**Background**
A factory operator moves pallets between its lines and its store along narrow aisles shared with people on foot. It wants a driverless low-lift pallet truck. It runs and repairs its own fleet, so hours spent on worn parts count as much as the price. The maker is a sheet-metal and welding shop. Its milling machine takes nothing longer than 600 mm, and dedicated tools may cost €25,000 in all.

**Goals**
- Carry 1,500 kg with the load's centre 600 mm from the heel.
- Take pallets of 800 × 1,200 and 1,000 × 1,200 mm, open underneath, from the narrow end. The openings are 100 mm high and 600 mm over both, with a 145 mm block between them.
- Raise the pallet at least 80 mm clear of the floor.
- Travel at 1.3 m/s or more with full load.
- Work an 8-hour shift, driving two fifths of it and topping up while it waits. The site's charging stations serve 51.2 V batteries at up to 46 A.
- Find its way without rails or floor markings.

**Constraints**
- At most 2,000 mm long, 900 mm wide and 2,200 mm high over everything.
- At most 500 kg unladen, since the goods lift takes 2,000 kg.
- Indoor concrete with joints and sills up to 10 mm. Dust can cut the grip to 0.3.
- ISO 3691-4. Travelling in its main direction, the truck stops before it reaches a person. Stop buttons are in reach from both sides.
- A local display. A person leaning on it with 200 N must not bend its mount.
- After a fault, the load can be set down and the truck moved without power.
- The operator's fitters replace worn parts with hand tools.
- 200 trucks a year, at a selling price near €15,000.

## Design

**Lifting 1,500 kg inside a 100 mm opening**

1. **Rollers under the load.** A mast with free forks would need about 1,500 × 0.6 / 0.5 = 1,800 kg of counterweight on a body 500 mm long, against a limit of 500 kg. So each fork hides a pair of rollers, and the whole fork frame rises with the pallet.
2. **Forks.** They are 176 mm wide, 550 mm over both and 198 mm apart, so they pass the 145 mm block. Lowered, they lie between 15 and 85 mm above the floor. Each is a channel folded from 4.76 mm S355, which leaves room inside for the rollers, arm and rod.
3. **Parallelogram.** Levers 120 mm long swing 30° each way: 2 × 120 × sin 30° = 120 mm of lift. Upper links 450 mm above them keep the heel upright.
4. **Rods that push.** Each rod turns a roller arm through a 34 mm lug. A pulling rod would need that lug below the arm's pivot, which is only 31 mm above the floor. Lowered, the rollers carry about 6.2 kN per fork, so a rod takes 6.2 × 132 / 32 = 26 kN. A 23.8 mm hexagon of C45, 769 mm between pins, buckles at about 66 kN; a 20 mm round bar would buckle at 27 kN. Right- and left-hand threads let a fitter level the forks with the pins in place.
5. **Cylinder.** The payload's 14.7 kN and about 1 kN of moving frame and linkage make roughly 16 kN. A 50 mm bore at 9.5 MPa gives 18.6 kN; 45 mm would give 15.1 kN and fail. The pack's 3.6 L/min lifts at 30 mm/s.
6. **Heel.** The rods stretch the forks between the heel pins and the arm pivots. A rib and a lug of 12.7 mm plate therefore stand in line with each fork's webs, and a box section ties them together.

**Driving, steering and stopping on one wheel**

7. **One steered drive wheel, two castors.** The rollers' axles are fixed. Two driven wheels on a fixed axle parallel to them would scrub in every turn. One wheel on the centre line, turning 90° each way, does not.
8. **Traction.** A 1,500 W motor at 3,000 rpm through 24:1 turns a 230 mm wheel at 125 rpm, or 1.5 m/s. At 2% drag, 1,900 kg needs 373 N, and the rated 109 N m gives 948 N.
9. **Steering.** Scrubbing the 75 mm tyre takes roughly 40 N m. The servo gives 1.27 × 50 × 104/28 = 236 N m before losses. At 200 N m the pinion sees 1.6 kN, and the reducer's bearings are rated for 3.25 kN.
10. **Wheel load that follows the payload.** Springs (1.2 kN) and the unit's own weight (0.6 kN) press the wheel down with 1.8 kN. At a grip of 0.3 that would stop 1,900 kg in 4.0 m. Stiffer springs would lift the castors of an empty truck, which keep only about 1.1 kN. So each damper's rod is a 10 mm plunger under the lift's pressure. Laden, the two add 2 × 78.5 × 8.1 = 1.3 kN, and the wheel carries a little over 3.0 kN.
11. **Float.** Two U-shaped links, 160 mm apart in height, keep the unit upright over 12 mm of travel each way.

**Seeing people and finding the way**

12. **Portal.** The navigation lidar stands on a head at 1,941 to 1,987 mm, above most people and loads. Two posts carry it rather than one column, so the 430 mm wide battery lifts out between them.
13. **Scanners.** Two safety scanners at the front corners look along the flanks through slots, 103 mm above the floor. The price aim leaves out a third one facing the forks, so forks first the truck creeps at 0.3 m/s or less. A contact bumper, fork-tip sensors, a pallet flap and a camera over the forks complete the set.
14. **Cover.** It is 921 mm long, and an injection mould of that size would use up the tool budget. It is vacuum formed in ABS.

**Power, cables and hoses**

15. **Battery.** It is 51.2 V, 40 Ah, or 2.0 kWh. Driving laden for two fifths of 8 h at about 700 W, with 100 W of controls throughout, takes 3.0 kWh. The missing 1 kWh needs under half an hour at 46 A.
16. **Cables.** The traction motor's four cables stand in a 760 mm free loop between two clamps, which takes the steering and the float. Head cables run inside the posts, fork-tip cables in steel tubes. One hose feeds the cylinder; a second reaches the left damper, and a third crosses from there to the right one.

**Bought**

Drive unit, slewing bearing, dampers, castors, rollers, cylinder, power pack, battery, drives, controllers, sensors and lamps.

**Making**

- Frames, links and brackets: laser cut from stock plate of 1.9 to 25.4 mm, folded where needed, welded and powder coated. No tool is bought for them.
- Pivot seats in the weldments: pilot drilled, then reamed in line after welding, because the drive and fork frames don't fit the milling machine. The smaller steering carrier does, and both its gear seats are machined in one set-up.
- Posts, heel boxes and cross tube: sawn from stock section.
- Pins: 42CrMo4, turned, induction hardened, ground. The steering pinion is also hobbed, and its hexagon milled.
- Camera hood and charging block: sintered nylon, without tools. The display housing has one small mould.

**Assembly**

1. Weld, ream and coat the frames; press in bushes. The drive frame is reamed before its side plates are welded on.
2. Bolt on the castors. Build the drive unit on the bench and bring it in from the front.
3. Fit the power pack.
4. Join rollers, arms, rods, cranks and cylinder to the fork frame on the bench. Connect it to the truck with three pins and two shoulder screws, through plugged holes in the side plates. Level the forks.
5. Fit tray, posts, head, display, panel, skirt, scanners, bumper and battery; wire.
6. Fill, bleed and calibrate, fit lid and cover, and test with 1.1 times the load, with the 105% overload limit and, if friction is high, the relief raised for the test.

Shims picked at assembly close the weldments' side gaps.

**Check against the brief**

- 1,500 kg at 600 mm: not shown yet, and to be tested. High bush friction would raise the need to an estimated 17.8 kN of the 18.6, and the test load needs about 18.4 kN even with low friction. With high friction it would need about 19.5 kN, so the relief must be set above its 95 bar; the cylinder and dampers are rated for 160, but the power pack has to be checked for it. The forks' stresses have yet to be worked out, and the fork-root welds need a fatigue test.
- Pallets: met; 15 mm free above the forks, 25 mm at each outer side.
- Floor clearance: met. The pump stops within the last 6 mm of lift, so the pallet clears by 85 + 114 − 100 = 99 mm, less the forks' slight bending.
- Speed: met by calculation, 1.5 m/s.
- Shift: to be tested; it depends on topping up.
- Navigation without markings: to be tested.
- Size: met; 1,750 mm long, 2,000 mm high to the aerials, about 773 mm wide. The display stands some 40 mm outside the bumper, which doesn't protect it. That stays open: the scanners' fields must be shown to cover its path, or its bracket must move inboard.
- Mass: 400 kg estimated, to be weighed.
- Sills: to be tested, rolling and laden. The 12 mm of float and the 11 mm under the roller arms' pivots exceed 10 mm. From standstill against a sharp 10 mm edge it is missed: with the forks up, the 80 mm rollers would need a push of about 5.8 kN, and the drive wheel grips with 0.9 kN on dust. After a stop there, someone must see that the fork side is clear and press the reset button; the navigation computer must then back the truck off and take the edge with a run-up, at a speed to be found by test. Where there is no room for that, or the sill has to be crossed forks first at 0.3 m/s, can the operator ramp it?
- Stopping: 2.4 m of braking, 0.2 m of response and 0.1 m for the scanner make 2.7 m, inside a 3.0 m field. To be tested, with the rest of ISO 3691-4. The fork side, with no safety scanner, is the weak spot. Even at 0.3 m/s a laden truck can pin a person there; the load would hide him or her from a third scanner on the body, and the forks are too low to hold one. So, apart from backing off a sill, the navigation computer lets the truck go forks first only where its map shows that it picks up and sets down pallets; the safety controller doesn't know the place, and holds only the 0.3 m/s. The operator must mark these places as operating hazard zones (ISO 3691-4) and keep people out while it moves there.
- Stop buttons: met, one at each end of the head, 1,660 mm above the floor.
- 200 N on the display: met; 145 MPa at the bracket's fold with the push at the outer edge, against 235.
- Recovery: met for setting the load down, with a knob on the lowering valve, and for freeing the wheel, with a hand release on the brake; both are under the cover. Moving the truck is to be tested. With no way to turn the steering by hand, a truck that stops with its wheel turned could roll only along that curve, so the steering pinion has a 32 mm hexagon at its lower end, which a spanner can reach from the front with the cover off. Turning it takes 40 / (104/28) = 11 N m plus the drag of the reducer and motor, still to be measured; 200 N on a 300 mm spanner gives 60 N m, which leaves 49 for that drag.
- Repair: to be tested. Main pins have one screw and a puller thread, but the heel pins come out only after the fork frame is drawn off. The hours for each worn part aren't known, and must be timed with the operator's hand tools.
- Tools and price: not costed. Stock plate, the formed cover and printed small parts serve them. Before release, the cover's forming tool and the display housing's mould must be priced against the €25,000, and the whole truck against the €15,000.

The model below doesn't have the run-up, whose speed must first be found in the driving trials. I won't release the truck until a fitter has turned the wheel by the pinion's hexagon, the limit on travel forks first holds, and the run-up has taken a 10 mm edge, fully laden, in those trials.

design.py (build123d, millimetres) builds the pieces and their assembly, and ends with product, the parts list, where each made piece names the folder of its shop programs. Its other words: bodies: what moves as one, the first standing still; joins: how the copies of a body hold; joints: a tree, each at 0 in the pose drawn; stops: copies that meet at the end of a range; loops: pins that close a linkage; couples: gears, screws, belts and cables; rolls: how it runs on the floor; springs: their two ends; cables: drawn only; order: each copy with the way it comes from, and how far; show: about six seconds of the product at work; along: threaded on before the wire is fixed; carries: the load of its use; yearly: how many are made in a year; spec: the ratings, loads, sizes and flows of such a product; drives: what moves each axis; tools: tool points with their payload; unit: two parts of one bought reducer or screw. Part 1 of 4:

FILE: design.py
"""Driverless low-lift pallet truck, 1,500 kg. x across, y from the cover toward the fork tips, z up."""
import math
from functools import cache

from build123d import *


def sin(angle): return math.sin(math.radians(angle))
def cos(angle): return math.cos(math.radians(angle))
def tan(angle): return math.tan(math.radians(angle))
def polar(radius, angle): return radius * cos(angle), radius * sin(angle)
def ring(radius, count, start=0): return [polar(radius, start + 360 * k / count) for k in range(count)]
def grid(us, vs): return [(u, v) for u in us for v in vs]
def both(half): return -half, half
def mirrored(points): return [*points, *((-p[0], *p[1:]) for p in reversed(points))]


# ---------------------------------------------------------------- sizes
# Stock sheet and plate
SKIN, SHEET, PLATE, STRIP, WALL, THICK, HEAVY, SLAB = 1.9, 3.04, 4.76, 7.94, 9.53, 12.7, 15.88, 25.4
CLEAR = {3: 3.4, 4: 4.5, 5: 5.5, 6: 6.6, 8: 9, 10: 11}
PANEL_HOLE = 22.3  # IEC 60947-5-1 push buttons
LEAD_IN = 0.5  # chamfer at both mouths of a reamed or bored hole
SIDES = (-1, 1)

# Drive frame
HALF, FRAME_REAR, FRAME_TOP = 327, 476, 1035
OUTSIDE = HALF + PLATE
BASE_HALF, BASE_FRONT, BASE_R, BASE_UNDER = 342, -15, 70, 30
BASE_TOP = BASE_UNDER + THICK
BULKHEAD_Y = 315
BULKHEAD_BACK = BULKHEAD_Y + WALL
BUMPER_DEPTH, BUMPER_Z, BUMPER_LIP, BUMPER_CAP = 25, (22, 56), 20, 24
BUMPER_SCREWS = [(0, -5), *mirrored([(200, -5), (332, 200), (332, 440)])]
BUMPER_PLUG = (BASE_HALF - 6, 106, 50)
SKIRT_Y, SKIRT_HALF, SKIRT_WING, SKIRT_TOP = 26, 226, (75, 60), 128
SKIRT_SCREWS, SKIRT_SCREW_Z = (-205, -65, 150), 92
SCANNER_AT, SCANNER_TURN, SCANNER_SCREWS = (287, 42), 45, grid(both(28), [0])  # scanners in the gap under the cover
SCANNER_W, SCANNER_H, SCAN_PLANE, SCANNER_PLUG = 80, 86, 60, (0, 47, 52)
SCANNER_BAY, SCAN_SLOT, SCAN_SLOT_END = (114, 132), 20, 305  # each scanner looks along its flank through a slot in the side plate
CASTOR_AT, CASTOR_HEIGHT, CASTOR_WHEEL, CASTOR_TRAIL = (232, 198), 128, 100, 35
CASTOR_HOLES = grid(both(40), both(30))
TRAY_Z, TRAY_HALF, TRAY_SCREW_Y, LID_SCREWS = 725, 228, (345, 390), grid(both(190), [790])
LID_FRONT, LID_BACK, KNOB_X = 220, 453, 165  # the lid's back keeps 37 from the rising heel plate (ISO 13854 asks for 25)
BATTERY, BATTERY_SCREWS = (430, 116, 275), grid(both(230), [950])
CHARGER_AT, CONTACT_PITCH, CHARGER_SCREWS = (252, 275), 36, grid(both(19), [0])
CONTACT = (22, 4, 34)
PILOT, PILOT_SKIN = (8, 36), 2  # a coded magnetic switch under the block's face knows the station's shoe
SOCKET_AT, SOCKET_SCREWS = (357, 270), grid([0], both(25))
RESET_AT, RESET_DEPTH = (442, 690), 68
ISOLATOR_AT, ISOLATOR_BODY, ISOLATOR_SCREWS, ISOLATOR_STUDS = (358, 950), (48, 60, 36), grid([0], both(42)), grid(both(12), [0])  # on the left side
LIFTING_X, LIFTING_EYE, LIFTING_HOLE, LIFTING_R = 262, (358, 1010), 20, 22  # two lugs under the lid take 1 t shackles
PIN_ACCESS, SCREW_ACCESS = 55, 35  # plugged holes in the side plates, in line with the pivots

# Red cover, drawn with its trimmed rim on z = 0 and its pull along z
COVER_RIM, COVER_TILT, COVER_DRAFT, COVER_WALL = (42, 132), 11, 2.6, 3
COVER_HALF, COVER_LENGTH = 326, 921
CROWN_R, CROWN_Z, SHOULDER_SLOPE = 7000, 280, 7
SHOULDER_R, CORNER_R, HEM_R, BLEND_R = 34, 18, 8, 10
RECESS_X, RECESS_TOP, RECESS_Y, RECESS_R = (-274, 28), 522, 21, 28
KEY_POCKET_AT, KEY_POCKET = (188, 762, 142), (62, 66)
PEG_IN, PEG_HOLE = 14, 9  # the cover hangs in rubber on the shanks of four screws, free to grow with heat
COVER_PEGS = grid((150, 800), [PEG_IN])
COVER_AT = Pos(0, *COVER_RIM) * Rot(90 - COVER_TILT, 0, 0)

# Portal and head
POST_W, POST_D, POST_WALL, POST_R, POST_FRONT = 50.8, 76.2, 3, 6, 390
POST_X, POST_Y = HALF - POST_W / 2, POST_FRONT + POST_D / 2
POST_FOOT, POST_BOLTS, POST_SLEEVE, CAP_SCREWS, CAP_HOLE = 365, grid([408], range(400, 1001, 200)), 48, grid([0], both(26)), 28
HEAD_HALF, HEAD_Y, HEAD_Z = 335, (345, 505), (1585, 1855)
HEAD_CLIP, HEAD_RADII = (92, 42), (30, 70)
HEAD_MID, HEAD_FLOOR = sum(HEAD_Y) / 2, HEAD_Z[0] + SHEET
HEAD_SCREWS = [*grid((-280, 0, 280), [1602]), *grid((-225, 0, 225), [1840])]
SOUNDER_AT, AMBER_Z, STOP_Z, AERIAL_X = (-262, 1663), 1735, 1660, 205
PEDESTAL, LIDAR_D, LIDAR_H, LIDAR_SCREWS = (144, 146, 86), 72, 46, ring(26, 3, 90)
PEDESTAL_TOP = HEAD_Z[1] + PEDESTAL[2]
LAMP, LAMP_Z, LAMP_REACH, LAMP_SCREWS = (104, 62, 40), 1896, 48, grid(both(30), [0])
LAMP_TILTS = (40, 19)  # the blue spots fall 2 m before the cover and 4 m beyond the fork tips
LAMP_GLAND, LAMP_HOLE, LAMP_HOLE_UP = -15, 20, 2
HOOD_TOP, HOOD_FOOT, HOOD_H = (68, 60), (48, 48), 58
HOOD_SCREWS, CAMERA_SCREWS, HOOD_WALL = grid(both(25), [0]), grid(both(14), [0]), 3
CAMERA, CAMERA_PITCH, CAMERA_FACE, CAMERA_HOLE_Y = (36, 26, 24), 50, (12, -45), -12  # it sees the floor from 0.3 to 4 m, forks and pallet included
CAMERA_AT = Pos(0, *CAMERA_FACE) * Rot(-90 - CAMERA_PITCH, 0, 0)
SCREEN, SCREEN_Z, SCREEN_TURN, SCREEN_GLASS = (125, 175, 48), 1450, 40, (98, 104)
SCREEN_WALL, SCREEN_DRAFT, SCREEN_SCREWS, DISPLAY_SCREWS = 3, 2.5, grid(both(42), both(73)), grid([0], both(45))
RIVET_NUT = (9, 14, 0.5)  # M6 with a thin head: diameter, length, head
SCREEN_KNEE = (HALF - POST_W - RIVET_NUT[2] - SHEET, 316)
SCREEN_SPAN, SCREEN_BOLTS = 76, grid([POST_Y], both(50))
SCREEN_AT = Pos(*SCREEN_KNEE, SCREEN_Z) * Rot(0, 0, SCREEN_TURN) * Pos(SCREEN_SPAN, 0, 0) * Rot(90, 0, 0)
JUNCTION_X, WIRELESS_X = -150, 140

# Drive unit
STEER_Y, STEER_RANGE = 178, 90
WHEEL_D, WHEEL_W, WHEEL_BOLTS = 230, 75, ring(38, 5, 90)
AXLE_Z = WHEEL_D / 2
HELICAL_RATIO, BEVEL_RATIO, COUNTER_X = 4, 6, 66
GEARBOX_TOP, MOTOR_D, MOTOR_H, BRAKE_H, ENCODER_H = 268, 110, 190, 44, 28
MOTOR_SCREWS, MOTOR_PILOT = ring(61, 4, 45), 40
BRAKE_TOP, BRAKE_PLUG = GEARBOX_TOP + MOTOR_H + BRAKE_H, (0, 41)
RELEASE_TURN, RELEASE_Z, RELEASE_SWING = 248, 30, 7  # the brake's hand release: where its handle stands, its pivot's height, its throw
MODULE, RING_TEETH, PINION_TEETH, BACKLASH, REDUCER_RATIO = 2.5, 104, 28, 0.3, 50
PINION_TURN = 2 * 360 / RING_TEETH  # two teeth round from the side, clear of the guide screws
PINION_XY = polar(MODULE * (RING_TEETH + PINION_TEETH) / 2, PINION_TURN)
PINION_FACE, PINION_HUB, PINION_BORE = 30, (42, 9), 22
PINION_HEX = (32, 15)  # across flats, length: a spanner turns the wheel by it when the power is off
PINION_L = PINION_FACE + PINION_HUB[1]
KEY_W, KEY_L, KEY_SEAT, KEYWAY_W, KEYWAY_TO = 6, 28, 7.5, 6.03, 13.8  # DIN 6885
RING_H, RING_PILOT, CARRIER_UNDER = 30, 148, 312
# Planetary reducer of size 90. An end screw draws the pinion against the shaft's shoulder; the pinion passes the seat, so all lifts out in one piece.
REDUCER_FLANGE, REDUCER_PILOT, REDUCER_SHAFT, REDUCER_H, SERVO_H = (90, 10), 80, 56, 108, 118
REDUCER_SHOULDER, SHAFT_TAPPED, END_WASHER = (35, 20), 19, (9, 28, 3)
CARRIER_BORES = [((0, 0), RING_PILOT + 0.05), (PINION_XY, REDUCER_PILOT + 0.03)]
CARRIER_TOP = CARRIER_UNDER + HEAVY
KEY_Z = (CARRIER_TOP - REDUCER_SHAFT + 4, CARRIER_TOP - REDUCER_SHAFT + 4 + KEY_L)
OUTER_BOLTS, INNER_BOLTS, REDUCER_SCREWS = ring(108, 6, 30), ring(82, 6, 30), ring(50, 4, 45)
DOG_R, DOG_SCREWS, LIMIT_ANGLE, STOP_ANGLE = 109, grid([0], both(8)), 78, 66.3  # the switches trip at 94 degrees, the stops meet at 99
SWITCH_GAP = 1.5  # set on the switch's thread

# Wheel suspension
CHEEK_X, GUIDE_Y, GUIDE_Z, GUIDE_TUBE_Y = 84, (132, 292), (365, 525), 253
CHEEK_FACE = CHEEK_X + HEAVY
GUIDE_TUBE_D, GUIDE_TUBE_WALL, VENT = 28.575, 4.8, 4
# ISO 7379 screws: shoulder, thread, its length, head, its height, key, the shoulder's length
LINK_SCREW, GUIDE_SCREW = (16, 12, 18, 24, 11, 8, 20), (20, 16, 22, 30, 14, 10, 25)
SHOULDER_L = LINK_SCREW[-1]
# Flanged bushes, ISO 2795 and ISO 3547: bore, outside, length, flange, its thickness
LINK_BUSH, GUIDE_BUSH = (16, 22, 16, 28, 3), (20, 23, 16.5, 30, 1.5)
LINK_OFF = (SHOULDER_L - HEAVY + LINK_BUSH[4]) / 2  # halves the side play; where two ribs don't line up, shims go under one screw's shoulder
# Weldments nest with gaps wider than their pull (2, or 1 within a roller arm); DIN 988 shims, picked at assembly, close them to the running play.
SHIM_T, ARM_SHIM_T, SHIM_PLAY = 2.6, 1.3, 0.2
GUIDE_X = CHEEK_FACE + SHIM_T + SHIM_PLAY + GUIDE_BUSH[4]
# Each damper is a spring strut whose rod is a plunger under the lift's pressure. The wheel's load grows with the payload, and the castors keep two fifths of the drive end's.
DAMPER_Y, DAMPER_Z, DAMPER_SEATS, FLOAT = 85, (391, 611), (31, 189), 12
PLUNGER_D, DAMPER_TEE, DAMPER_WIRE = 10, (-38, 19, 14), 6  # the tee: forward of the eye, below it, half length
DAMPER_X = CHEEK_FACE + SHOULDER_L / 2

# Forks
FORK_X, FORK_W, FORK_L, FORK_TOP, FORK_UNDER, FORK_BEND = 187, 176, 1210, 85, 15, 9  # for pallets that are open underneath (EN 13698-1)
HEEL_Y, HEEL_TOP, HEEL_HALF = 500, 750, 245
HEEL_FRONT, TIP_Y = HEEL_Y - WALL, HEEL_Y + FORK_L
NOSE_L, TONGUE_L, WINDOW = 100, 58, (100, 190)
TIP_SENSOR_Y, TIP_SENSOR_SCREWS, TIP_EYE_Z = TIP_Y - 76, grid([0], both(12)), 62
TIP_CABLE = (FORK_X - 62, 26)  # where it passes the heel plate, below the swing of the cranks
ELBOW_R, ELBOW_Y, ELBOW_LEGS, ELBOW_HOLE = 16, 466, (24, 28), 8.1  # a steel elbow takes it under the rib to the inboard side
CONDUIT_D, CONDUIT_WALL, CONDUIT_Y, CONDUIT_Z = 7.938, 0.9, (580, 1570), 70  # keeps the tip cable off the rollers
CONDUIT_X = FORK_X - FORK_W / 2 + PLATE + CONDUIT_D / 2
STIFFENER_Y, STIFFENER_X, STIFFENER_TONGUE = (HEEL_Y, 1100), 22, (110, 8)  # its flange runs out in a tongue along the web at each end
HEEL_BOX, HEEL_BOX_Z, RIB_FOOT = (50.8, 76.2), 172, 5
HEEL_BOX_TOP = HEEL_BOX_Z + HEEL_BOX[1] / 2
DOUBLER_END, DOUBLER_Z = 85, (11, 60)  # about the roller arm's pivot
DOUBLER_NOSE, DOUBLER_TAPER = 12, 70  # its front tapers to the section of the stiffener's tongue, and carries the flange's pull on
# The flap hangs out at its foot, and is plumb when a pallet stands against the pads. Nothing fixed stands out as far as they do.
FLAP_Z, FLAP_SCREWS, FLAP_HINGE, FLAP_BODY, FLAP_LEAN, FLAP_SWING = 220, grid(both(30), [42]), 9.5, 10, 6, 11.9
HEEL_PAD_W, HEEL_PAD_Z = 50, (98, 268)

# Lift linkage
LIFT, LEVER_L, LEVER_SWING, CRANK_L, CRANK_LEAN = 120, 120, 30, 34.5, 43
ARM_L, LUG_L, LUG_LEAN, ARM_Z = 132, 34, 19, 31
ROLLER_D, ROLLER_W, ROLLER_CORE, TANDEM_HALF, SPACER_T = 80, 70, 57, 52, 1
TANDEM_AT, TANDEM_ROCK = (1345, ROLLER_D / 2), 8
ARM_AT = (TANDEM_AT[0] - math.sqrt(ARM_L ** 2 - (TANDEM_AT[1] - ARM_Z) ** 2), ARM_Z)
LUG_AT = (ARM_AT[0] - LUG_L * sin(LUG_LEAN), ARM_Z + LUG_L * cos(LUG_LEAN))
LEVER_AT = (353, LUG_AT[1] + CRANK_L * cos(CRANK_LEAN) + LEVER_L * sin(LEVER_SWING))
HEEL_PIN_AT = (LEVER_AT[0] + LEVER_L * cos(LEVER_SWING), LEVER_AT[1] - LEVER_L * sin(LEVER_SWING))
CRANK_AT = (HEEL_PIN_AT[0] - CRANK_L * sin(CRANK_LEAN), LUG_AT[1])
UPPER_RISE, TUBE_ALONG, TUBE_D, TUBE_WALL = 450, 60, 38.1, 6.35
UPPER_AT = [(y, z + UPPER_RISE) for y, z in (LEVER_AT, HEEL_PIN_AT)]
SWITCH_ALONG, SWITCH_ACROSS = 50, 15  # the upper link's edge covers a switch in the last 6 of the lift, each way
LIFT_SWITCHES = [(UPPER_AT[0][0] + SWITCH_ALONG * cos(LEVER_SWING) - SWITCH_ACROSS * sin(LEVER_SWING),
                  UPPER_AT[0][1] + s * (SWITCH_ALONG * sin(LEVER_SWING) + SWITCH_ACROSS * cos(LEVER_SWING))) for s in SIDES]
SWITCH_PROUD = LINK_OFF - SWITCH_GAP
TANDEM_IN = ROLLER_W / 2 + SPACER_T
CHEEK_IN = TANDEM_IN + WALL + ARM_SHIM_T + SHIM_PLAY
CHEEK_OUT = CHEEK_IN + SLAB
LUG_IN = FORK_W / 2 - PLATE - STRIP
RIB_X = FORK_X - LUG_IN - THICK
TRAY_SCREWS = grid(both(RIB_X + THICK / 2), TRAY_SCREW_Y)
MAIN_PIN_D, RAM_PIN_D, PIN_D, ROD_PIN_D, PIN_PLAY, AXLE_HOLE = 22, 25, 20, 16, 0.04, 20.03
# The main bushes are wrapped (ISO 3547), the others filament-wound (ISO 4379): each seat takes a stock reamer, in line through its weldment.
BUSH_OD, BUSH_L = {MAIN_PIN_D: 25, PIN_D: 24, ROD_PIN_D: 20}, {MAIN_PIN_D: 25, PIN_D: 25, ROD_PIN_D: 20}
PRESS = 0.045  # how much larger a bush is than its reamed seat
EYE_L, EYE_H, EYE_NOSE, EYE_W = 63.5, 20.637, 12.7, 91
ROD_FLATS, ROD_THREAD, ROD_END, ROD_ENGAGED, EYE_TAPPED = 23.812, 16, 42, 24, 28  # a turnbuckle: right-hand at the crank, left-hand at the roller arm
ROD_L = LUG_AT[0] - CRANK_AT[0] - 2 * (EYE_L - EYE_NOSE - ROD_ENGAGED)
RAM_Y, RAM_Z, RAM_BORE, RAM_WALL, RAM_LUG_X = (BULKHEAD_BACK + HEEL_FRONT) / 2, (240, 510), 50, 5, 32
RAM_FLOOR, RAM_PISTON, RAM_EYE = 50, 26, (48, 60)
RAM_PORT_Z = RAM_Z[0] + RAM_FLOOR - 8  # in the cap, under the piston
PACK_AT, PACK_SCREWS, GAUGE_PORT, GAUGE_L = (-232, 380), grid(both(40), [0]), (-40, -116, 0), 58
PACK_PLATE, PACK_PLATE_SCREWS, PACK_PORT, STRUT_PORT = (168, 96), grid(both(70), both(34)), 72, (40, -128, 0)
# Main pins, by diameter and length: each has a welded flag, which one screw holds, and a thread for a puller
MAIN_PINS = {"arm": (MAIN_PIN_D - PIN_PLAY, FORK_W), "lever": (MAIN_PIN_D - PIN_PLAY, 2 * (LUG_IN + THICK)), "cylinder": (RAM_PIN_D - PIN_PLAY, 2 * (RAM_LUG_X + THICK))}
SPIGOT, PULLER, FLAG_REACH, FLAG_RADII = (18, 8), (8, 16), 27, (16, 9)
FLAG_MIDDLE = (FLAG_REACH + FLAG_RADII[1] - FLAG_RADII[0]) / 2
PINS = {"tandem": (PIN_D - PIN_PLAY, 144, TANDEM_IN + WALL / 2),
        "axle": (PIN_D, 91, TANDEM_IN + WALL / 2),
        "rod": (ROD_PIN_D - PIN_PLAY, 144, 0)}
PIN_CHAMFER, CROSS_HOLE, PIN_SLOT = 1, 4, (3.175, 1.5)
LEVER_ACCESS, RAM_ACCESS = (LEVER_AT[0], LEVER_AT[1] + FLAG_MIDDLE), (RAM_Y, RAM_Z[0] - FLAG_MIDDLE)
SCREW_ACCESSES = [*grid([GUIDE_Y[1]], GUIDE_Z), UPPER_AT[0]]

# Electrical panel
PANEL_HALF, PANEL_Z, PANEL_STAND, CHANNEL_Z = 302, (632, 1015), 12, 822
PANEL_Y = BULKHEAD_Y - PANEL_STAND - PLATE
PANEL_SCREWS = [*grid(both(240), [CHANNEL_Z]), *grid((-62, 194), [650]), *grid((-222, 86), [1004])]
TIE_SLOT, TIE_SLOTS = (12, 5), grid(range(-180, 181, 60), [CHANNEL_Z + z for z in both(8)])
LOW_ROW, HIGH_ROW, FOOT_T, PLUG_L = 712, 936, 3, 10
SAFETY_PLUGS = {name: k for k, name in enumerate((
    "stop buttons", "supply", "left tip", "pressure", "reset", "contactor", "lift", "charge contactor", "front limit", "left scanner", "rear limit", "traction encoder",
    "socket pilot", "contact pilot", "brake", "steering encoder", "bumper", "right scanner", "right tip", "steering off", "traction off", "bus"))}
# Units: centre x and z, width, height, depth, then the plugs (across, out from the panel, and a diameter if not 12) on the upper and the lower side
UNITS = {"Fuse": (-276, LOW_ROW, 30, 84, 48, [(0, 26)], [(0, 26), (0, 40)]),
         "Control fuse": (-250, LOW_ROW, 14, 84, 48, [(0, 40)], [(0, 40)]),
         "Main contactor": (-211, LOW_ROW, 54, 84, 62, [(14, 50)], grid(both(12), [26])),
         "Distribution block": (-140, LOW_ROW, 80, 84, 62, [*grid((-30, -10, 10, 30), [24]), *grid((-30, -10, 10), [48])], [(0, 26)]),
         "Charge contactor": (-26, LOW_ROW, 54, 84, 62, [(-14, 50), (14, 50), (14, 26)], []),
         "Traction drive": (108, LOW_ROW, 160, 104, 62, [(-60, 24), (-30, 24), (0, 48), (30, 24), (60, 24), (45, 48)], [(14, 48, 22)]),
         "Steering drive": (250, LOW_ROW, 100, 104, 62, [(-35, 24), (-35, 48), (-10, 48), (10, 24), (38, 24)], []),
         "Converter": (-264, HIGH_ROW, 66, 104, 62, [], grid((-18, 0, 18), (24, 48))),
         "Safety controller": (22, HIGH_ROW, 110, 104, 66, [], grid(range(-45, 46, 18), (12, 27, 42, 57))[:len(SAFETY_PLUGS)]),
         "Ethernet switch": (116, HIGH_ROW, 48, 104, 66, [], grid((-14, 0, 14), (24, 48))),
         "Navigation computer": (224, HIGH_ROW, 144, 104, 62, [], [*grid(range(-50, 51, 25), [24]), (-50, 48)])}
# The drive unit's cables leave it through a clamp on the steering axis, and stand in a free loop from there to a second clamp on the frame.
CLAMP_SCREWS, CLAMP_H, CLAMP_POST = grid(both(41), [0]), 16, 100
CLAMPED = {"motor": ((0, -8), 15), "encoder": ((-10, 7), 6), "safe encoder": ((0, 9), 6), "brake": ((10, 7), 6)}
CLAMP_WINDOW = 19, 20  # half its width and length
ARM_CLAMP, ARM_UNDER = (122, 145), DAMPER_Z[1] + 19  # the arm lies on the right suspension bracket
ARM_SCREWS = grid([CHEEK_X + HEAVY / 2], [ARM_CLAMP[1] + y for y in both(32)])
LOOP_X, LOOP_R, LOOP_LEAD = 30, 115, 20
BOARD, BOARD_AT, BOARD_STAND, BOARD_HOLES = (170, 70, 1.6), (-130, HIGH_ROW - 10), 8, grid((-80, -27, 27, 80), (-16, 29))
BOARD_PLUGS = {"supply": -74, "bus": -58, "pump": -39, "stop": -25, "lamps": -11, "down": 40, "up": 54, "flap": 68}
CABLE_HOLE_AT, CABLE_HOLE, POST_OUTLET, LEAD_HOLE, TIP_HOLE = (62, 600), 30, 25, 25, 12
CABLE_HOLES = [*mirrored([CABLE_HOLE_AT]), (PACK_AT[0] + PACK_PORT, PACK_AT[1])]
LANE_Y, RISER_Y = 200, 216  # the bundle that runs across in front of the panel's units, and those that rise to it behind the drive unit
HEEL_CLIP_Z = (110, 300, 390)
CLIP_OFF, CLIP_Z, HEEL_RISER, CHARGE_RISER, SOCKET_RISER = 18.5, (290, 450, 610), 57.5, 284.5, 262

# ---------------------------------------------------------------- features
UP, DOWN, RIGHT, LEFT, FRONT, BACK = Rot(0, 0, 0), Rot(180, 0, 0), Rot(0, 90, 0), Rot(0, -90, 0), Rot(90, 0, 0), Rot(-90, 0, 0)
PLAN, SIDE, FACE = Plane.XY, Plane.YZ, Plane.XZ
CUT = Mode.SUBTRACT


def rounded(points):
    """A polygon whose corners are (u, v) or (u, v, radius)."""
    corners, arcs = [Vector(p[0], p[1]) for p in points], []
    for k, point in enumerate(points):
        at, radius = corners[k], point[2] if len(point) > 2 else 0
        back, on = (corners[k - 1] - at).normalized(), (corners[(k + 1) % len(points)] - at).normalized()
        half = back.get_angle(on) / 2
        arcs.append((at + back * radius / tan(half), at + (back + on).normalized() * radius * (1 / sin(half) - 1), at + on * radius / tan(half)) if radius else (at, None, at))
    return joined(arcs)


def lobed(circles):
    """The outline stretched round circles (u, v, radius), taken anticlockwise."""
    def normal(a, b):
        return math.degrees(math.atan2(b[1] - a[1], b[0] - a[0]) - math.acos((a[2] - b[2]) / math.dist(a[:2], b[:2])))
    arcs = []
    for k, circle in enumerate(circles):
        start = normal(circles[k - 1], circle)
        sweep_angle = (normal(circle, circles[(k + 1) % len(circles)]) - start) % 360
        arcs.append(tuple(Vector(*circle[:2]) + Vector(*polar(circle[2], start + sweep_angle * f)) for f in (0, 0.5, 1)))
    return joined(arcs)


def joined(arcs):
    edges = []
    for (start, middle, end), following in zip(arcs, [*arcs[1:], arcs[0]]):
        if middle is not None:
            edges.append(Edge.make_three_point_arc(start, middle, end))
        if (following[0] - end).length > 1e-5:
            edges.append(Edge.make_line(end, following[0]))
    return Face(Wire(edges))


def folded(points, thickness):
    """The section of a folded sheet: points run along its outside, the metal lies to their left, a third number is the inner radius."""
    outer, inner = [], []
    for k, point in enumerate(points):
        at = Vector(*point[:2])
        ways = [(Vector(*b[:2]) - Vector(*a[:2])).normalized() for a, b in zip(points[max(k - 1, 0):k + 1], points[max(k - 1, 0) + 1:k + 2])]
        lefts = [Vector(-w.Y, w.X) for w in ways]
        mitre = (lefts[0] + lefts[-1]).normalized()
        inside = at + mitre * thickness / mitre.dot(lefts[0])
        radii = (0, 0) if len(point) < 3 else (point[2] + thickness, point[2])[::1 if ways[0].cross(ways[-1]).Z > 0 else -1]
        outer.append((at.X, at.Y, radii[0]))
        inner.append((inside.X, inside.Y, radii[1]))
    return rounded(outer + inner[::-1])


def oblong(us, vs, radius=0):
    return rounded([(us[0], vs[0], radius), (us[1], vs[0], radius), (us[1], vs[1], radius), (us[0], vs[1], radius)])


def pad(plane, shape, span, mode=Mode.ADD):
    """Extrudes a flat shape between two levels over a plane."""
    extrude(plane.offset(span[0]) * shape, amount=span[1] - span[0], dir=plane.z_dir, mode=mode)


def rounds(plane, diameter, span, points=((0, 0),), mode=Mode.ADD):
    """Round bosses between two levels over a plane."""
    add([Solid.make_cylinder(diameter / 2, span[1] - span[0], Plane(plane.from_local_coords((*p, span[0])), plane.x_dir, plane.z_dir)) for p in points], mode=mode)


def holes(plane, diameter, points=((0, 0),), span=(-2500, 2500)):
    rounds(plane, diameter, span, points, CUT)


def bores(diameter, span, points=((0, 0),)):
    """Reamed or bored holes across x, with a lead-in at each mouth."""
    radius, (low, high) = diameter / 2, span
    section = PLAN * rounded([(low, 0), (high, 0), (high, radius + LEAD_IN), (high - LEAD_IN, radius), (low + LEAD_IN, radius), (low, radius + LEAD_IN)])
    add([Pos(0, *p) * Solid.revolve(section, 360, Axis.X) for p in points], mode=CUT)


def turned(points, plane=FACE, axis=Axis.Z, mode=Mode.ADD):
    """Revolves a half section."""
    revolve(plane * rounded(points), axis, mode=mode)


def shifted(points, u, v):
    return [(a + u, b + v) for a, b in points]


def toothed(teeth, start):
    """An involute spur outline, 20 degrees, with a tooth at the start angle."""
    pitch = MODULE * teeth / 2
    base, tip, root = pitch * cos(20), pitch + MODULE, pitch - 1.25 * MODULE
    def involute(r): return math.degrees(math.sqrt((r / base) ** 2 - 1) - math.acos(base / r))
    def half(r): return 90 / teeth - math.degrees(BACKLASH / 4 / pitch) + involute(pitch) - involute(max(r, base))
    foot, edges = max(root, base), []
    for k in range(teeth):
        def spot(r, side, k=k): return Vector(*polar(r, start + 360 * k / teeth + side * half(r)))
        for side in SIDES:
            edges.append(Edge.make_three_point_arc(*(spot(r, side) for r in (foot, (foot + tip) / 2, tip))))
            if root < base:
                edges.append(Edge.make_line(spot(root, side), spot(base, side)))
        edges += [Edge.make_three_point_arc(*(spot(tip, s) for s in (-1, 0, 1))), Edge.make_line(spot(root, 1), spot(root, -1, k + 1))]
    return Face(Wire(edges))


# ---------------------------------------------------------------- drive frame
def make_base_plate():
    with BuildPart() as plate:
        pad(PLAN, rounded(mirrored([(BASE_HALF, BASE_FRONT, BASE_R), (BASE_HALF, FRAME_REAR, 6), (285, FRAME_REAR, 6), (285, 380, 12)])), (0, THICK))
        pad(PLAN, rounded(mirrored([(110, 46, 30), (160, 100, 30), (322, 100, 70), (322, 300, 70)])), (0, THICK), CUT)  # wheel well
        holes(PLAN, 6, BUMPER_SCREWS)
        holes(PLAN, CLEAR[5], [spot(at, *p)[:2] for at in SCANNERS for p in SCANNER_SCREWS])
    return plate.part


def cover_pegs():
    """Where the cover's screws pass the side plates."""
    return [tuple((COVER_AT * Pos(0, *p)).position)[1:] for p in COVER_PEGS]


def side_plate():
    with BuildPart() as plate:
        (front, eaves), (low, high) = SCANNER_BAY, (BASE_TOP + SCAN_PLANE + z for z in both(SCAN_SLOT / 2))
        pad(SIDE, rounded([(front, BASE_TOP), (FRAME_REAR, BASE_TOP), (FRAME_REAR, FRAME_TOP, 8), (LID_FRONT + 2, FRAME_TOP, 4), (LID_FRONT + 2, 992, 12), (70, 984, 16), (39, 580, 2000), (34, eaves, 6),
                           (front, eaves, 6), (front, high, 6), (SCAN_SLOT_END, high, 8), (SCAN_SLOT_END, low, 8), (front, low, 6)]), (0, PLATE))
        holes(SIDE, CLEAR[10], POST_BOLTS)
        holes(SIDE, 5, cover_pegs())
        holes(SIDE, PIN_ACCESS, [LEVER_ACCESS])
        holes(SIDE, SCREW_ACCESS, SCREW_ACCESSES)
    return plate.part


def make_left_side_plate():
    with BuildPart() as plate:
        add(side_plate())
        holes(SIDE, PIN_ACCESS, [RAM_ACCESS])
        pad(SIDE, Pos(*ISOLATOR_AT) * oblong(both(ISOLATOR_BODY[0] / 2 + 0.5), both(ISOLATOR_BODY[1] / 2 + 0.5), 3), (0, PLATE), CUT)
        holes(SIDE, 5, shifted(ISOLATOR_SCREWS, *ISOLATOR_AT))
    return plate.part


def make_right_side_plate():
    with BuildPart() as plate:
        add(side_plate())
        pad(SIDE, lobed([(CHARGER_AT[0], CHARGER_AT[1] + z, 12) for z in both(CONTACT_PITCH / 2)]), (0, PLATE), CUT)
        holes(SIDE, 38, [SOCKET_AT])
        holes(SIDE, 4, shifted(CHARGER_SCREWS, *CHARGER_AT) + shifted(SOCKET_SCREWS, *SOCKET_AT))
        holes(SIDE, 22, [RESET_AT])
    return plate.part


def make_bulkhead():
    with BuildPart() as plate:
        pad(FACE, oblong(both(HALF), (BASE_TOP, FRAME_TOP)), (-WALL, 0))
        for side in SIDES:
            pad(FACE, oblong(sorted((side * 250, side * 316)), (CHANNEL_Z - 48, CHANNEL_Z + 48), 14), (-WALL, 0), CUT)
        pad(FACE, oblong(both(170), (800, 970), 30), (-WALL, 0), CUT)
        holes(FACE, CABLE_HOLE, CABLE_HOLES)
        holes(FACE, 20, shifted(PACK_SCREWS, *PACK_AT))  # room for the heads of the pack's bolts
        holes(FACE, 6, PANEL_SCREWS)
        holes(FACE, 8, BATTERY_SCREWS + shifted(PACK_PLATE_SCREWS, *PACK_AT))
        holes(PLAN, 6, [(KNOB_X, WALL / 2)], (FRAME_TOP - 16, FRAME_TOP))
    return plate.part


def make_pack_plate():  # lets the power pack come off from the front
    with BuildPart() as plate:
        pad(FACE, oblong(both(PACK_PLATE[0] / 2), both(PACK_PLATE[1] / 2), 6), (0, WALL))
        pad(FACE, oblong((PACK_PORT - 18.5, PACK_PLATE[0]), both(18.5), 8), (0, WALL), CUT)
        holes(FACE, CLEAR[10], PACK_SCREWS)
        holes(FACE, CLEAR[8], PACK_PLATE_SCREWS)
    return plate.part


def make_castor_shelf():
    with BuildPart() as plate:
        edge, back = HALF - CASTOR_AT[0], BULKHEAD_Y - CASTOR_AT[1]
        pad(PLAN, rounded([(edge, -75), (edge, back - 8), (edge - 8, back), (-90, back), (-60, -55, 25)]), (0, WALL))
        holes(PLAN, 8, CASTOR_HOLES)
    return plate.part


def make_suspension_bracket():
    with BuildPart() as plate:
        rear, nose, foot, under, top = GUIDE_Y[1] - 20, DAMPER_Y - 20, GUIDE_Z[0] - 20, DAMPER_Z[1] - 19, ARM_UNDER
        pad(SIDE, rounded([(BULKHEAD_Y, foot), (BULKHEAD_Y, top), (nose, top, 16), (nose, under, 16), (rear, under, 20), (rear, foot, 16)]), (0, HEAVY))
        holes(SIDE, GUIDE_SCREW[1], grid([GUIDE_Y[1]], GUIDE_Z))
        holes(SIDE, LINK_SCREW[1], [(DAMPER_Y, DAMPER_Z[1])])
        holes(PLAN, 5, shifted(ARM_SCREWS, -CHEEK_X, 0), (top - 10, top))
    return plate.part


def make_frame_rib():
    with BuildPart() as plate:
        edge, top = LEVER_AT[0] + 22, TRAY_Z - PLATE
        pad(SIDE, rounded([(BULKHEAD_BACK, BASE_TOP), (edge, BASE_TOP), (edge, 495, 30), (406, 537, 20), (406, top, 4), (BULKHEAD_BACK, top)]), (0, THICK))
        bores(MAIN_PIN_D, (0, THICK), [LEVER_AT])
        holes(SIDE, 12, [UPPER_AT[0], *LIFT_SWITCHES])
        holes(PLAN, 6, grid([THICK / 2], TRAY_SCREW_Y), (top - 12, top))
    return plate.part


def make_frame_lug():
    with BuildPart() as lug:
        reach = LEVER_AT[0] - BULKHEAD_BACK
        pad(SIDE, rounded([(-reach, -36), (22, -22, 16), (22, FLAG_REACH + 12, 16), (-reach, FLAG_REACH + 16)]), both(THICK / 2))
        bores(MAIN_PIN_D, both(THICK / 2))
        holes(SIDE, 6, [(0, FLAG_REACH)])
    return lug.part


def make_cylinder_lug():
    with BuildPart() as lug:
        reach = RAM_Y - BULKHEAD_BACK
        pad(SIDE, rounded([(-reach, -36), (26, -36, 16), (26, 26, 16), (-10, 26, 8), (12 - reach, 170), (-reach, 170)]), both(THICK / 2))
        bores(RAM_PIN_D, both(THICK / 2))
        holes(SIDE, 6, [(0, -FLAG_REACH)])
    return lug.part


def make_lifting_lug():
    with BuildPart() as lug:
        reach = LIFTING_EYE[0] - BULKHEAD_BACK
        pad(SIDE, rounded([(-reach, -LIFTING_R - 18), (LIFTING_R, -LIFTING_R, 18), (LIFTING_R, LIFTING_R, 18), (-reach, LIFTING_R)]), both(WALL / 2))
        holes(SIDE, LIFTING_HOLE)
    return lug.part


def make_skirt_block():
    with BuildPart() as block:
        pad(FACE, rounded([(-12, 0), (12, 0), (12, SKIRT_SCREW_Z - BASE_TOP + 14, 6), (-12, SKIRT_SCREW_Z - BASE_TOP + 14, 6)]), (-WALL, 0))
        holes(FACE, 8, [(0, SKIRT_SCREW_Z - BASE_TOP)])
    return block.part


def make_skirt():
    with BuildPart() as skirt:
        reach, back = polar(SKIRT_WING[1], SKIRT_WING[0])
        pad(PLAN, folded([(-SKIRT_HALF - reach, back), (-SKIRT_HALF, 0, 2.5), (SKIRT_HALF, 0, 2.5), (SKIRT_HALF + reach, back)], SKIN), (BASE_TOP + 1, SKIRT_TOP))
        holes(FACE, CLEAR[8], grid(SKIRT_SCREWS, [SKIRT_SCREW_Z]))
    return skirt.part


def make_battery_tray():
    with BuildPart() as tray:
        rear, under = LID_BACK - SKIN, TRAY_Z - PLATE
        pad(SIDE, folded([(BULKHEAD_BACK + 6, under), (rear, under, 5.5), (rear, LID_SCREWS[0][1] + 20)], PLATE), both(TRAY_HALF))
        holes(FACE, 4, LID_SCREWS)
        with Locations(*[(*p, TRAY_Z) for p in TRAY_SCREWS]):
            CounterSinkHole(CLEAR[6] / 2, 6.75, PLATE, 90)
    return tray.part


def make_lid():
    with BuildPart() as lid:
        top = FRAME_TOP + SKIN
        pad(SIDE, folded([(LID_BACK, TRAY_Z + 8), (LID_BACK, top, 2.5), (LID_FRONT, top, 2.5), (LID_FRONT, top - 18)], SKIN), both(HALF - 1))
        for side in SIDES:
            pad(PLAN, oblong(sorted((side * (HALF - POST_W - 1.5), side * 400)), (POST_FRONT - 1.5, 500), 2), (0, top), CUT)
        holes(PLAN, CLEAR[6], [(KNOB_X, BULKHEAD_Y + WALL / 2)])
        holes(FACE, CLEAR[5], LID_SCREWS)
    return lid.part


def crown(inset):
    """The ball of which the cover's face is a part."""
    return COVER_AT.inverse() * Pos(0, CROWN_R, CROWN_Z) * Solid.make_sphere(CROWN_R - inset, angle1=-20, angle2=20)


def dish(plane, size, radius, inset):
    """A recess with sloping walls and a blended floor, grown by inset."""
    slope = 35
    with BuildPart() as recess:
        for level in (0, 50):
            spread = inset * (1 - sin(slope)) / cos(slope) + level * tan(slope)
            with BuildSketch(plane.offset(level - inset)):
                RectangleRounded(size[0] + 2 * spread, size[1] + 2 * spread, radius + spread)
        loft(ruled=True)
        fillet(recess.faces().sort_by(Axis(plane.origin, plane.z_dir))[0].edges(), HEM_R + inset)
    return recess.part


@cache
def cover_body(inset):
    """The solid under the cover's outer face, or with inset under its inner face."""
    slopes = (COVER_DRAFT, COVER_DRAFT + 1, COVER_TILT + SHOULDER_SLOPE)
    with BuildPart() as body:
        for level in (-8 if inset else 0, 260):
            side, low, high = (inset / cos(s) + level * tan(s) for s in slopes)
            with BuildSketch(PLAN.offset(level)):
                with Locations((0, low)):
                    Rectangle(2 * (COVER_HALF - side), COVER_LENGTH - low - high, align=(Align.CENTER, Align.MIN))
        loft(ruled=True)
        add(crown(inset), mode=Mode.INTERSECT)
        def face(): return body.faces().filter_by(GeomType.SPHERE).sort_by(SortBy.AREA)[-1]
        fillet(face().edges().sort_by(Axis.Y)[-1], SHOULDER_R - inset)
        flanks = body.faces().sort_by(Axis.X)
        fillet([e for f in (flanks[0], flanks[-1]) for e in f.edges() if e.center().Z > 1 and e.center().Y > 10], CORNER_R - inset)
        floor = COVER_AT.inverse() * FACE.offset(-RECESS_Y).location * Pos(sum(RECESS_X) / 2, RECESS_TOP / 2)
        add([dish(Plane(floor), (RECESS_X[1] - RECESS_X[0], RECESS_TOP), RECESS_R, inset), dish(Plane(KEY_POCKET_AT), KEY_POCKET, 12, inset)], mode=CUT)
        fillet([e for e in face().edges() if abs(e.center().X) < COVER_HALF - CORNER_R - 15 and 10 < e.center().Y < KEY_POCKET_AT[1] + 55], BLEND_R - inset)
        fillet([e for e in body.faces().filter_by(GeomType.PLANE).sort_by(Axis.Y)[0].edges() if e.bounding_box().min.Z > 1], HEM_R - inset)
    return body.part


def make_cover():
    with BuildPart() as cover:
        add(cover_body(0))
        add(cover_body(COVER_WALL), mode=CUT)
        holes(PLAN, 22.5, [KEY_POCKET_AT[:2]])
        holes(SIDE, PEG_HOLE, COVER_PEGS)
    return cover.part


def make_charging_block():
    with BuildPart() as block:
        pad(SIDE, oblong(both(27), both(38), 20), (0, 14))
        fillet(block.faces().sort_by(Axis.X)[-1].edges(), 3)
        pad(SIDE, lobed([(0, z, 11.6) for z in both(CONTACT_PITCH / 2)]), (-8, 0))
        holes(SIDE, 12.4, grid([0], both(CONTACT_PITCH / 2)))
        holes(SIDE, PILOT[0] + 0.3, span=(-8, 14 - PILOT_SKIN))
        holes(SIDE, CLEAR[4], CHARGER_SCREWS)
        holes(SIDE, 8, CHARGER_SCREWS, (10, 14))
    return block.part


def make_charging_contact():
    with BuildPart() as contact:
        head, height, stem = CONTACT
        turned([(0, -stem), (3.2, -stem), (4, 0.8 - stem), (4, 0), (head / 2, 0), (head / 2, height - 1), (head / 2 - 1, height), (0, height)])
    return contact.part


def unit_screws(name):
    """The two foot holes of a unit on the panel."""
    width, height = UNITS[name][2:4]
    across = width / 2 - 8 if width > 40 else 0
    return [(-across, height / 2 + 15), (across, -height / 2 - 15)]


def make_electrical_panel():
    with BuildPart() as panel:
        pad(FACE, rounded(mirrored([(PANEL_HALF, PANEL_Z[0], 8), (PANEL_HALF, CHANNEL_Z - 40, 6), (252, CHANNEL_Z - 40, 8), (252, CHANNEL_Z + 40, 8), (PANEL_HALF, CHANNEL_Z + 40, 6), (PANEL_HALF, PANEL_Z[1], 8)])), (-PLATE, 0))
        holes(FACE, CLEAR[6], PANEL_SCREWS)
        holes(FACE, 4, [p for name, unit in UNITS.items() for p in shifted(unit_screws(name), *unit[:2])])
        holes(FACE, 3, shifted(BOARD_HOLES, *BOARD_AT))
        for at in TIE_SLOTS:
            pad(FACE, Pos(*at) * oblong(both(TIE_SLOT[0] / 2), both(TIE_SLOT[1] / 2), 2), (-PLATE, 0), CUT)
    return panel.part


def make_cable_arm():
    with BuildPart() as arm:
        screws, half = shifted(ARM_SCREWS, -ARM_CLAMP[0], -ARM_CLAMP[1]), CLAMP_SCREWS[1][0] + 8
        pad(PLAN, rounded([(-half, -42, 8), (-18, -42, 12), (half, -22, 8), (half, 22, 8), (-18, 42, 12), (-half, 42, 8)]), (0, SHEET))
        pad(PLAN, oblong(*map(both, CLAMP_WINDOW), 8), (0, SHEET), CUT)
        holes(PLAN, 4, CLAMP_SCREWS)
        holes(PLAN, CLEAR[5], screws)
    return arm.part


def make_io_board():
    with BuildPart() as board:
        pad(PLAN, oblong(both(BOARD[0] / 2), both(BOARD[1] / 2)), (0, BOARD[2]))
        holes(PLAN, 3.2, BOARD_HOLES)
    return board.part


# ---------------------------------------------------------------- portal and head
def post(side):
    with BuildPart() as tube:
        span = (POST_FOOT, HEAD_Z[0] - WALL)
        pad(PLAN, oblong(both(POST_W / 2), both(POST_D / 2), POST_R), span)
        pad(PLAN, oblong(both(POST_W / 2 - POST_WALL), both(POST_D / 2 - POST_WALL), POST_R - POST_WALL), span, CUT)
        holes(SIDE, CLEAR[10], shifted(POST_BOLTS, -POST_Y, 0))
        holes(SIDE, 16.5, shifted(POST_BOLTS, -POST_Y, 0), sorted((0, -side * POST_W)))  # for the sleeves
        holes(FACE, POST_OUTLET, [(0, CHANNEL_Z)], (0, POST_D))  # cable outlet
    return tube.part


def make_left_post():
    return post(-1)


def make_right_post():
    with BuildPart() as tube:
        add(post(1))
        holes(SIDE, 24, [(RESET_AT[0] - POST_Y, RESET_AT[1])])  # the button's socket stands clear of the inner wall
        holes(SIDE, RIVET_NUT[0], shifted(SCREEN_BOLTS, -POST_Y, SCREEN_Z), (-POST_W, 0))
        holes(FACE, LEAD_HOLE, [(0, SCREEN_Z)], (0, POST_D))
    return tube.part


def make_post_cap():
    with BuildPart() as cap:
        pad(PLAN, oblong(both(POST_W / 2), both(POST_D / 2), POST_R), (0, WALL))
        holes(PLAN, CAP_HOLE)
        holes(PLAN, 8, CAP_SCREWS)
    return cap.part


def head_line():
    """The head's outline from its lower right corner over the top; the radii are inner ones."""
    return mirrored([(HEAD_HALF, HEAD_Z[0]), (HEAD_HALF, HEAD_Z[1] - HEAD_CLIP[1], HEAD_RADII[0]), (HEAD_HALF - HEAD_CLIP[0], HEAD_Z[1], HEAD_RADII[1])])


def head_inside(gap=0, bottom=HEAD_Z[0]):
    """The opening of the head band."""
    inset, slope = SKIN + gap, math.degrees(math.atan2(HEAD_CLIP[1], HEAD_CLIP[0]))
    return rounded(mirrored([(HEAD_HALF - inset, bottom), (HEAD_HALF - inset, HEAD_Z[1] - HEAD_CLIP[1] - inset * tan(45 - slope / 2), HEAD_RADII[0] - gap),
                             (HEAD_HALF - HEAD_CLIP[0] - inset * tan(slope / 2), HEAD_Z[1] - inset, HEAD_RADII[1] - gap)]))


def make_head_band():
    with BuildPart() as band:
        pad(FACE, folded(head_line(), SKIN), both((HEAD_Y[1] - HEAD_Y[0]) / 2))
        holes(SIDE, PANEL_HOLE, grid([0], (AMBER_Z, STOP_Z)))
        holes(PLAN, 96)  # way into the pedestal
        holes(PLAN, 10.5, grid(both(AERIAL_X), [0]))
    return band.part


def make_head_face():
    with BuildPart() as face:
        pad(FACE, head_inside(), (-SKIN, 0))
        holes(FACE, PANEL_HOLE, [SOUNDER_AT])
    return face.part


def make_head_frame():
    with BuildPart() as frame:
        pad(FACE, head_inside(), (0, PLATE))
        pad(FACE, rounded(mirrored([(316, 1612, 10), (316, 1796, 20), (238, 1830, 40)])), (0, PLATE), CUT)
        holes(FACE, 4, HEAD_SCREWS)
    return frame.part


def make_head_back():
    with BuildPart() as back:
        pad(FACE, head_inside(0.8), (0, SKIN))
        holes(FACE, CLEAR[4], HEAD_SCREWS)
    return back.part


def make_head_floor():
    with BuildPart() as floor:
        depth = (HEAD_Y[1] - HEAD_Y[0]) / 2
        pad(PLAN, oblong(both(HEAD_HALF - SKIN), (SKIN - depth, depth - SKIN - PLATE)), (0, SHEET))
        for side in SIDES:
            holes(PLAN, CAP_HOLE, [(side * POST_X, POST_Y - HEAD_MID)])
            holes(PLAN, CLEAR[8], shifted(CAP_SCREWS, side * POST_X, POST_Y - HEAD_MID))
        holes(PLAN, LEAD_HOLE, [(0, CAMERA_HOLE_Y)])
        holes(PLAN, CLEAR[4], HOOD_SCREWS)
        holes(PLAN, 3, grid((JUNCTION_X, WIRELESS_X), both(42)))
    return floor.part


def make_pedestal():
    with BuildPart() as band:
        pad(FACE, folded(mirrored([(PEDESTAL[0] / 2, 0), (PEDESTAL[0] / 2, PEDESTAL[2], 3)]), SKIN), both(PEDESTAL[1] / 2))
        holes(PLAN, 20)
        holes(PLAN, CLEAR[5], LIDAR_SCREWS)
    return band.part


def make_pedestal_end():
    with BuildPart() as plate:
        pad(FACE, rounded(mirrored([(PEDESTAL[0] / 2 - SKIN, 0), (PEDESTAL[0] / 2 - SKIN, PEDESTAL[2] - SKIN, 3)])), (-PLATE, 0))
        holes(FACE, LAMP_HOLE, [(0, LAMP_Z - HEAD_Z[1] + LAMP_HOLE_UP)])
        holes(FACE, 4, shifted(LAMP_SCREWS, 0, LAMP_Z - HEAD_Z[1]))
    return plate.part

def make_lamp_bracket():
    with BuildPart() as bracket:
        half = LAMP[0] / 2 + SHEET
        pad(PLAN, folded(mirrored([(half, -LAMP_REACH - 12), (half, 0, 3.5)]), SHEET), both(18))
        fillet(bracket.edges().filter_by(Axis.X).group_by(Axis.Y)[0], 10)
        holes(FACE, LAMP_HOLE, [(0, LAMP_HOLE_UP)])
        holes(FACE, CLEAR[4], LAMP_SCREWS)
        holes(SIDE, CLEAR[6], [(-LAMP_REACH, 0)])
    return bracket.part


def hood_body(inset):
    """The solid under the hood's outer face, or with inset under its inner face."""
    with BuildPart() as body:
        for size, level in ((HOOD_TOP, 0), (HOOD_FOOT, inset - HOOD_H)):
            with BuildSketch(PLAN.offset(level)):
                RectangleRounded(size[0] - 2 * inset, size[1] - 2 * inset, 9 - inset)
        loft()
        split(bisect_by=Plane(CAMERA_AT).offset(-inset), keep=Keep.BOTTOM)  # the sloping wall that carries the camera
    return body.part


def make_camera_hood():
    with BuildPart() as hood:
        add(hood_body(0))
        add(hood_body(HOOD_WALL), mode=CUT)
        for side in SIDES:
            pad(PLAN, oblong(sorted((side * 20, side * 31)), both(5), 2), (-12, 0))
        holes(PLAN, 5, HOOD_SCREWS, (-8, 0))
        holes(Plane(CAMERA_AT), 20, span=(-HOOD_WALL, 0))
        holes(Plane(CAMERA_AT), CLEAR[3], CAMERA_SCREWS, (-HOOD_WALL, 0))
    return hood.part


def screen_shell(inset):
    """The solid under the screen housing's outer face, or with inset under its inner face."""
    with BuildPart() as shell:
        with BuildSketch():
            RectangleRounded(SCREEN[0] - 2 * inset, SCREEN[1] - 2 * inset, 11 - inset)
        extrude(amount=SCREEN[2] - inset, taper=SCREEN_DRAFT)
        fillet(shell.faces().sort_by(Axis.Z)[-1].edges(), 5 - inset)
    return shell.part


def make_screen_housing():
    with BuildPart() as housing:
        floor = SCREEN[2] - SCREEN_WALL
        add(screen_shell(0))
        add(screen_shell(SCREEN_WALL), mode=CUT)
        for u, v in SCREEN_SCREWS:  # insert bosses, tied to the wall
            with BuildSketch():
                with Locations((u, v)):
                    Circle(4.6)
                add(oblong((u - 0.7, u + 0.7), sorted((v, math.copysign(SCREEN[1] / 2 - SCREEN_WALL + 0.1, v)))))
            extrude(amount=floor + 0.5, taper=-0.5)
            add(Pos(u, v, 7) * Solid.make_cone(2.5, 2.15, floor - 7), mode=CUT)
        holes(PLAN, 5, SCREEN_SCREWS, (0, 7))
        pad(PLAN, oblong(both(SCREEN_GLASS[0] / 2 + 0.5), both(SCREEN_GLASS[1] / 2 + 0.5), 3), (0, SCREEN[2]), CUT)
    return housing.part


def make_screen_bracket():
    with BuildPart() as bracket:
        pad(PLAN, folded([(0, POST_Y + 22 - SCREEN_KNEE[1]), (0, 0, 3.5), polar(SCREEN_SPAN, SCREEN_TURN)], SHEET), both(62))
        back = Plane(Rot(0, 0, SCREEN_TURN) * Pos(SCREEN_SPAN, 0, 0) * FRONT)
        pad(back, oblong((3 - SCREEN[0] / 2, SCREEN[0] / 2 - 1), both(SCREEN[1] / 2 - 1), 9), (-SHEET, 0))
        holes(back, CLEAR[4], SCREEN_SCREWS + DISPLAY_SCREWS, (-SHEET, 0))
        holes(back, LEAD_HOLE, [(-14, 0)], (-SHEET, 0))
        holes(SIDE, CLEAR[6], shifted(SCREEN_BOLTS, -SCREEN_KNEE[1], 0), (0, SHEET))
    return bracket.part


# ---------------------------------------------------------------- carrier and steering
def make_carrier_plate():
    with BuildPart() as plate:
        pad(PLAN, rounded([(-120, -124, 20), (120, -124, 20), (120, -62, 15), (214, -32, 12), (214, 70, 12), (120, 122, 45), (-120, 122, 45)]), (0, HEAVY))
        for centre, diameter in CARRIER_BORES:
            holes(PLAN, diameter, [centre])
        holes(PLAN, CLEAR[8], INNER_BOLTS)
        holes(PLAN, 6, shifted(REDUCER_SCREWS, *PINION_XY))
        holes(PLAN, 12, [polar(DOG_R, a) for a in both(LIMIT_ANGLE)])
    return plate.part


def make_carrier_cheek():
    with BuildPart() as plate:
        nose, front, top = DAMPER_Y - 18, GUIDE_Y[0] - 18, GUIDE_Z[1] + 18
        pad(SIDE, rounded([(nose, CARRIER_TOP), (215, CARRIER_TOP), (215, CARRIER_TOP + 14), (GUIDE_Y[0] + 18, top, 16), (front, top, 16), (front, DAMPER_Z[0] + 19, 8), (nose, DAMPER_Z[0] + 19, 14)]), (0, HEAVY))
        holes(SIDE, GUIDE_SCREW[1], grid([GUIDE_Y[0]], GUIDE_Z))
        holes(SIDE, LINK_SCREW[1], [(DAMPER_Y, DAMPER_Z[0])])
    return plate.part


def make_steering_stop():
    with BuildPart() as block:
        pad(PLAN, oblong(both(10), both(10), 2), (0, WALL))
    return block.part


def make_steering_dog():
    with BuildPart() as block:
        pad(PLAN, oblong(both(10), both(15), 2), (0, WALL))
        with Locations(*[(*p, WALL) for p in DOG_SCREWS]):
            CounterSinkHole(CLEAR[5] / 2, 5.6, counter_sink_angle=90)
    return block.part


def link_plate(length, bush):
    with BuildPart() as link:
        pad(SIDE, lobed([(0, 0, 18), (length, 0, 18)]), both(HEAVY / 2))
        bores(bush[1], both(HEAVY / 2), grid((0, length), [0]))
    return link.part


def make_guide_arm():
    return link_plate(GUIDE_Y[1] - GUIDE_Y[0], GUIDE_BUSH)


def make_guide_tube():
    with BuildPart() as tube:
        rounds(SIDE, GUIDE_TUBE_D, both(GUIDE_X))
        holes(SIDE, GUIDE_TUBE_D - 2 * GUIDE_TUBE_WALL)
        holes(PLAN, VENT, span=(-GUIDE_TUBE_D, 0))  # lets the air out in welding and stoving
    return tube.part


def make_steering_pinion():
    with BuildPart() as pinion:
        pad(PLAN, toothed(PINION_TEETH, 0), (0, PINION_FACE))
        rounds(PLAN, PINION_HUB[0], (PINION_FACE, PINION_L))
        pad(PLAN, hexagon(PINION_HEX[0]), (-PINION_HEX[1], 0))  # a corner stands over the keyway
        holes(PLAN, PINION_BORE)
        pad(PLAN, oblong((0, KEYWAY_TO), both(KEYWAY_W / 2)), (-PINION_HEX[1], PINION_L), CUT)
    return pinion.part


# ---------------------------------------------------------------- forks and lift linkage
def make_fork():
    with BuildPart() as fork:
        end, half = TIP_Y - NOSE_L, FORK_W / 2 - FORK_BEND - PLATE - 3
        pad(FACE, folded(mirrored([(FORK_W / 2, FORK_UNDER), (FORK_W / 2, FORK_TOP, FORK_BEND)]), PLATE), (-end, -HEEL_Y))
        pad(PLAN, rounded(mirrored([(half, end), (half, end + TONGUE_L, TONGUE_L - 2)])), (FORK_TOP - PLATE, FORK_TOP))
        pad(PLAN, oblong(both(WINDOW[0] / 2), [TANDEM_AT[0] + y for y in both(WINDOW[1] / 2)], 16), (0, FORK_TOP), CUT)
        bores(MAIN_PIN_D, both(FORK_W / 2), [ARM_AT])
        holes(SIDE, CLEAR[6], [(ARM_AT[0] - FLAG_REACH, ARM_Z)])  # for the pin's flag, on either side
        with Locations(*[(x, TIP_SENSOR_Y + y, FORK_TOP) for x, y in TIP_SENSOR_SCREWS]):
            CounterSinkHole(CLEAR[4] / 2, 4.5, PLATE, 90)
    return fork.part


def make_fork_nose():
    with BuildPart() as nose:
        outer, inner, leg = FORK_W / 2, FORK_W / 2 - PLATE, NOSE_L - FORK_W / 2
        with BuildSketch(PLAN.offset(FORK_UNDER + 8)):
            with BuildLine():
                for radius in (outer, inner):
                    ThreePointArc((radius, leg), (0, leg + radius), (-radius, leg))
                for side in SIDES:
                    Polyline((side * outer, leg), (side * outer, 0), (side * inner, 0), (side * inner, leg))
            make_face()
        extrude(amount=FORK_TOP - FORK_UNDER - 8)
        holes(FACE, 16, [(0, TIP_EYE_Z)])
    return nose.part


def make_fork_stiffener():
    with BuildPart() as strip:
        half, web, (tongue, tip), root = (STIFFENER_Y[1] - STIFFENER_Y[0]) / 2, FORK_W / 2 - PLATE - STIFFENER_X, STIFFENER_TONGUE, FORK_BEND + PLATE + 10
        pad(FACE, folded([(0, FORK_TOP - PLATE), (0, FORK_UNDER, FORK_BEND), (web, FORK_UNDER)], PLATE), both(half - tongue))
        pad(PLAN, rounded([(root, tongue - half), (web - tip, 35 - half, 60), (web - tip, -half), (web, -half), (web, half), (web - tip, half), (web - tip, half - 35, 60), (root, half - tongue)]), (FORK_UNDER, FORK_UNDER + PLATE))
    return strip.part


def make_fork_conduit():
    with BuildPart() as tube:
        rounds(FACE, CONDUIT_D, both((CONDUIT_Y[1] - CONDUIT_Y[0]) / 2))
        holes(FACE, CONDUIT_D - 2 * CONDUIT_WALL)
    return tube.part


def make_pivot_doubler():  # welded all round inside the fork's wall, and reamed with it
    with BuildPart() as plate:
        start, end, under, (low, high) = STIFFENER_Y[1] - ARM_AT[0], DOUBLER_END, FORK_UNDER - ARM_Z, (z - ARM_Z for z in DOUBLER_Z)
        pad(SIDE, rounded([(start, under), (start + 60, low, 40), (end - 45, low, 40), (end, 0, 6), (end, high, 12),
                           (start + DOUBLER_TAPER, high, 12), (start + DOUBLER_NOSE, under + PLATE, 30), (start, under + PLATE)]), (0, STRIP))
        bores(MAIN_PIN_D, (0, STRIP))
        holes(SIDE, 6, [(-FLAG_REACH, 0)])
    return plate.part
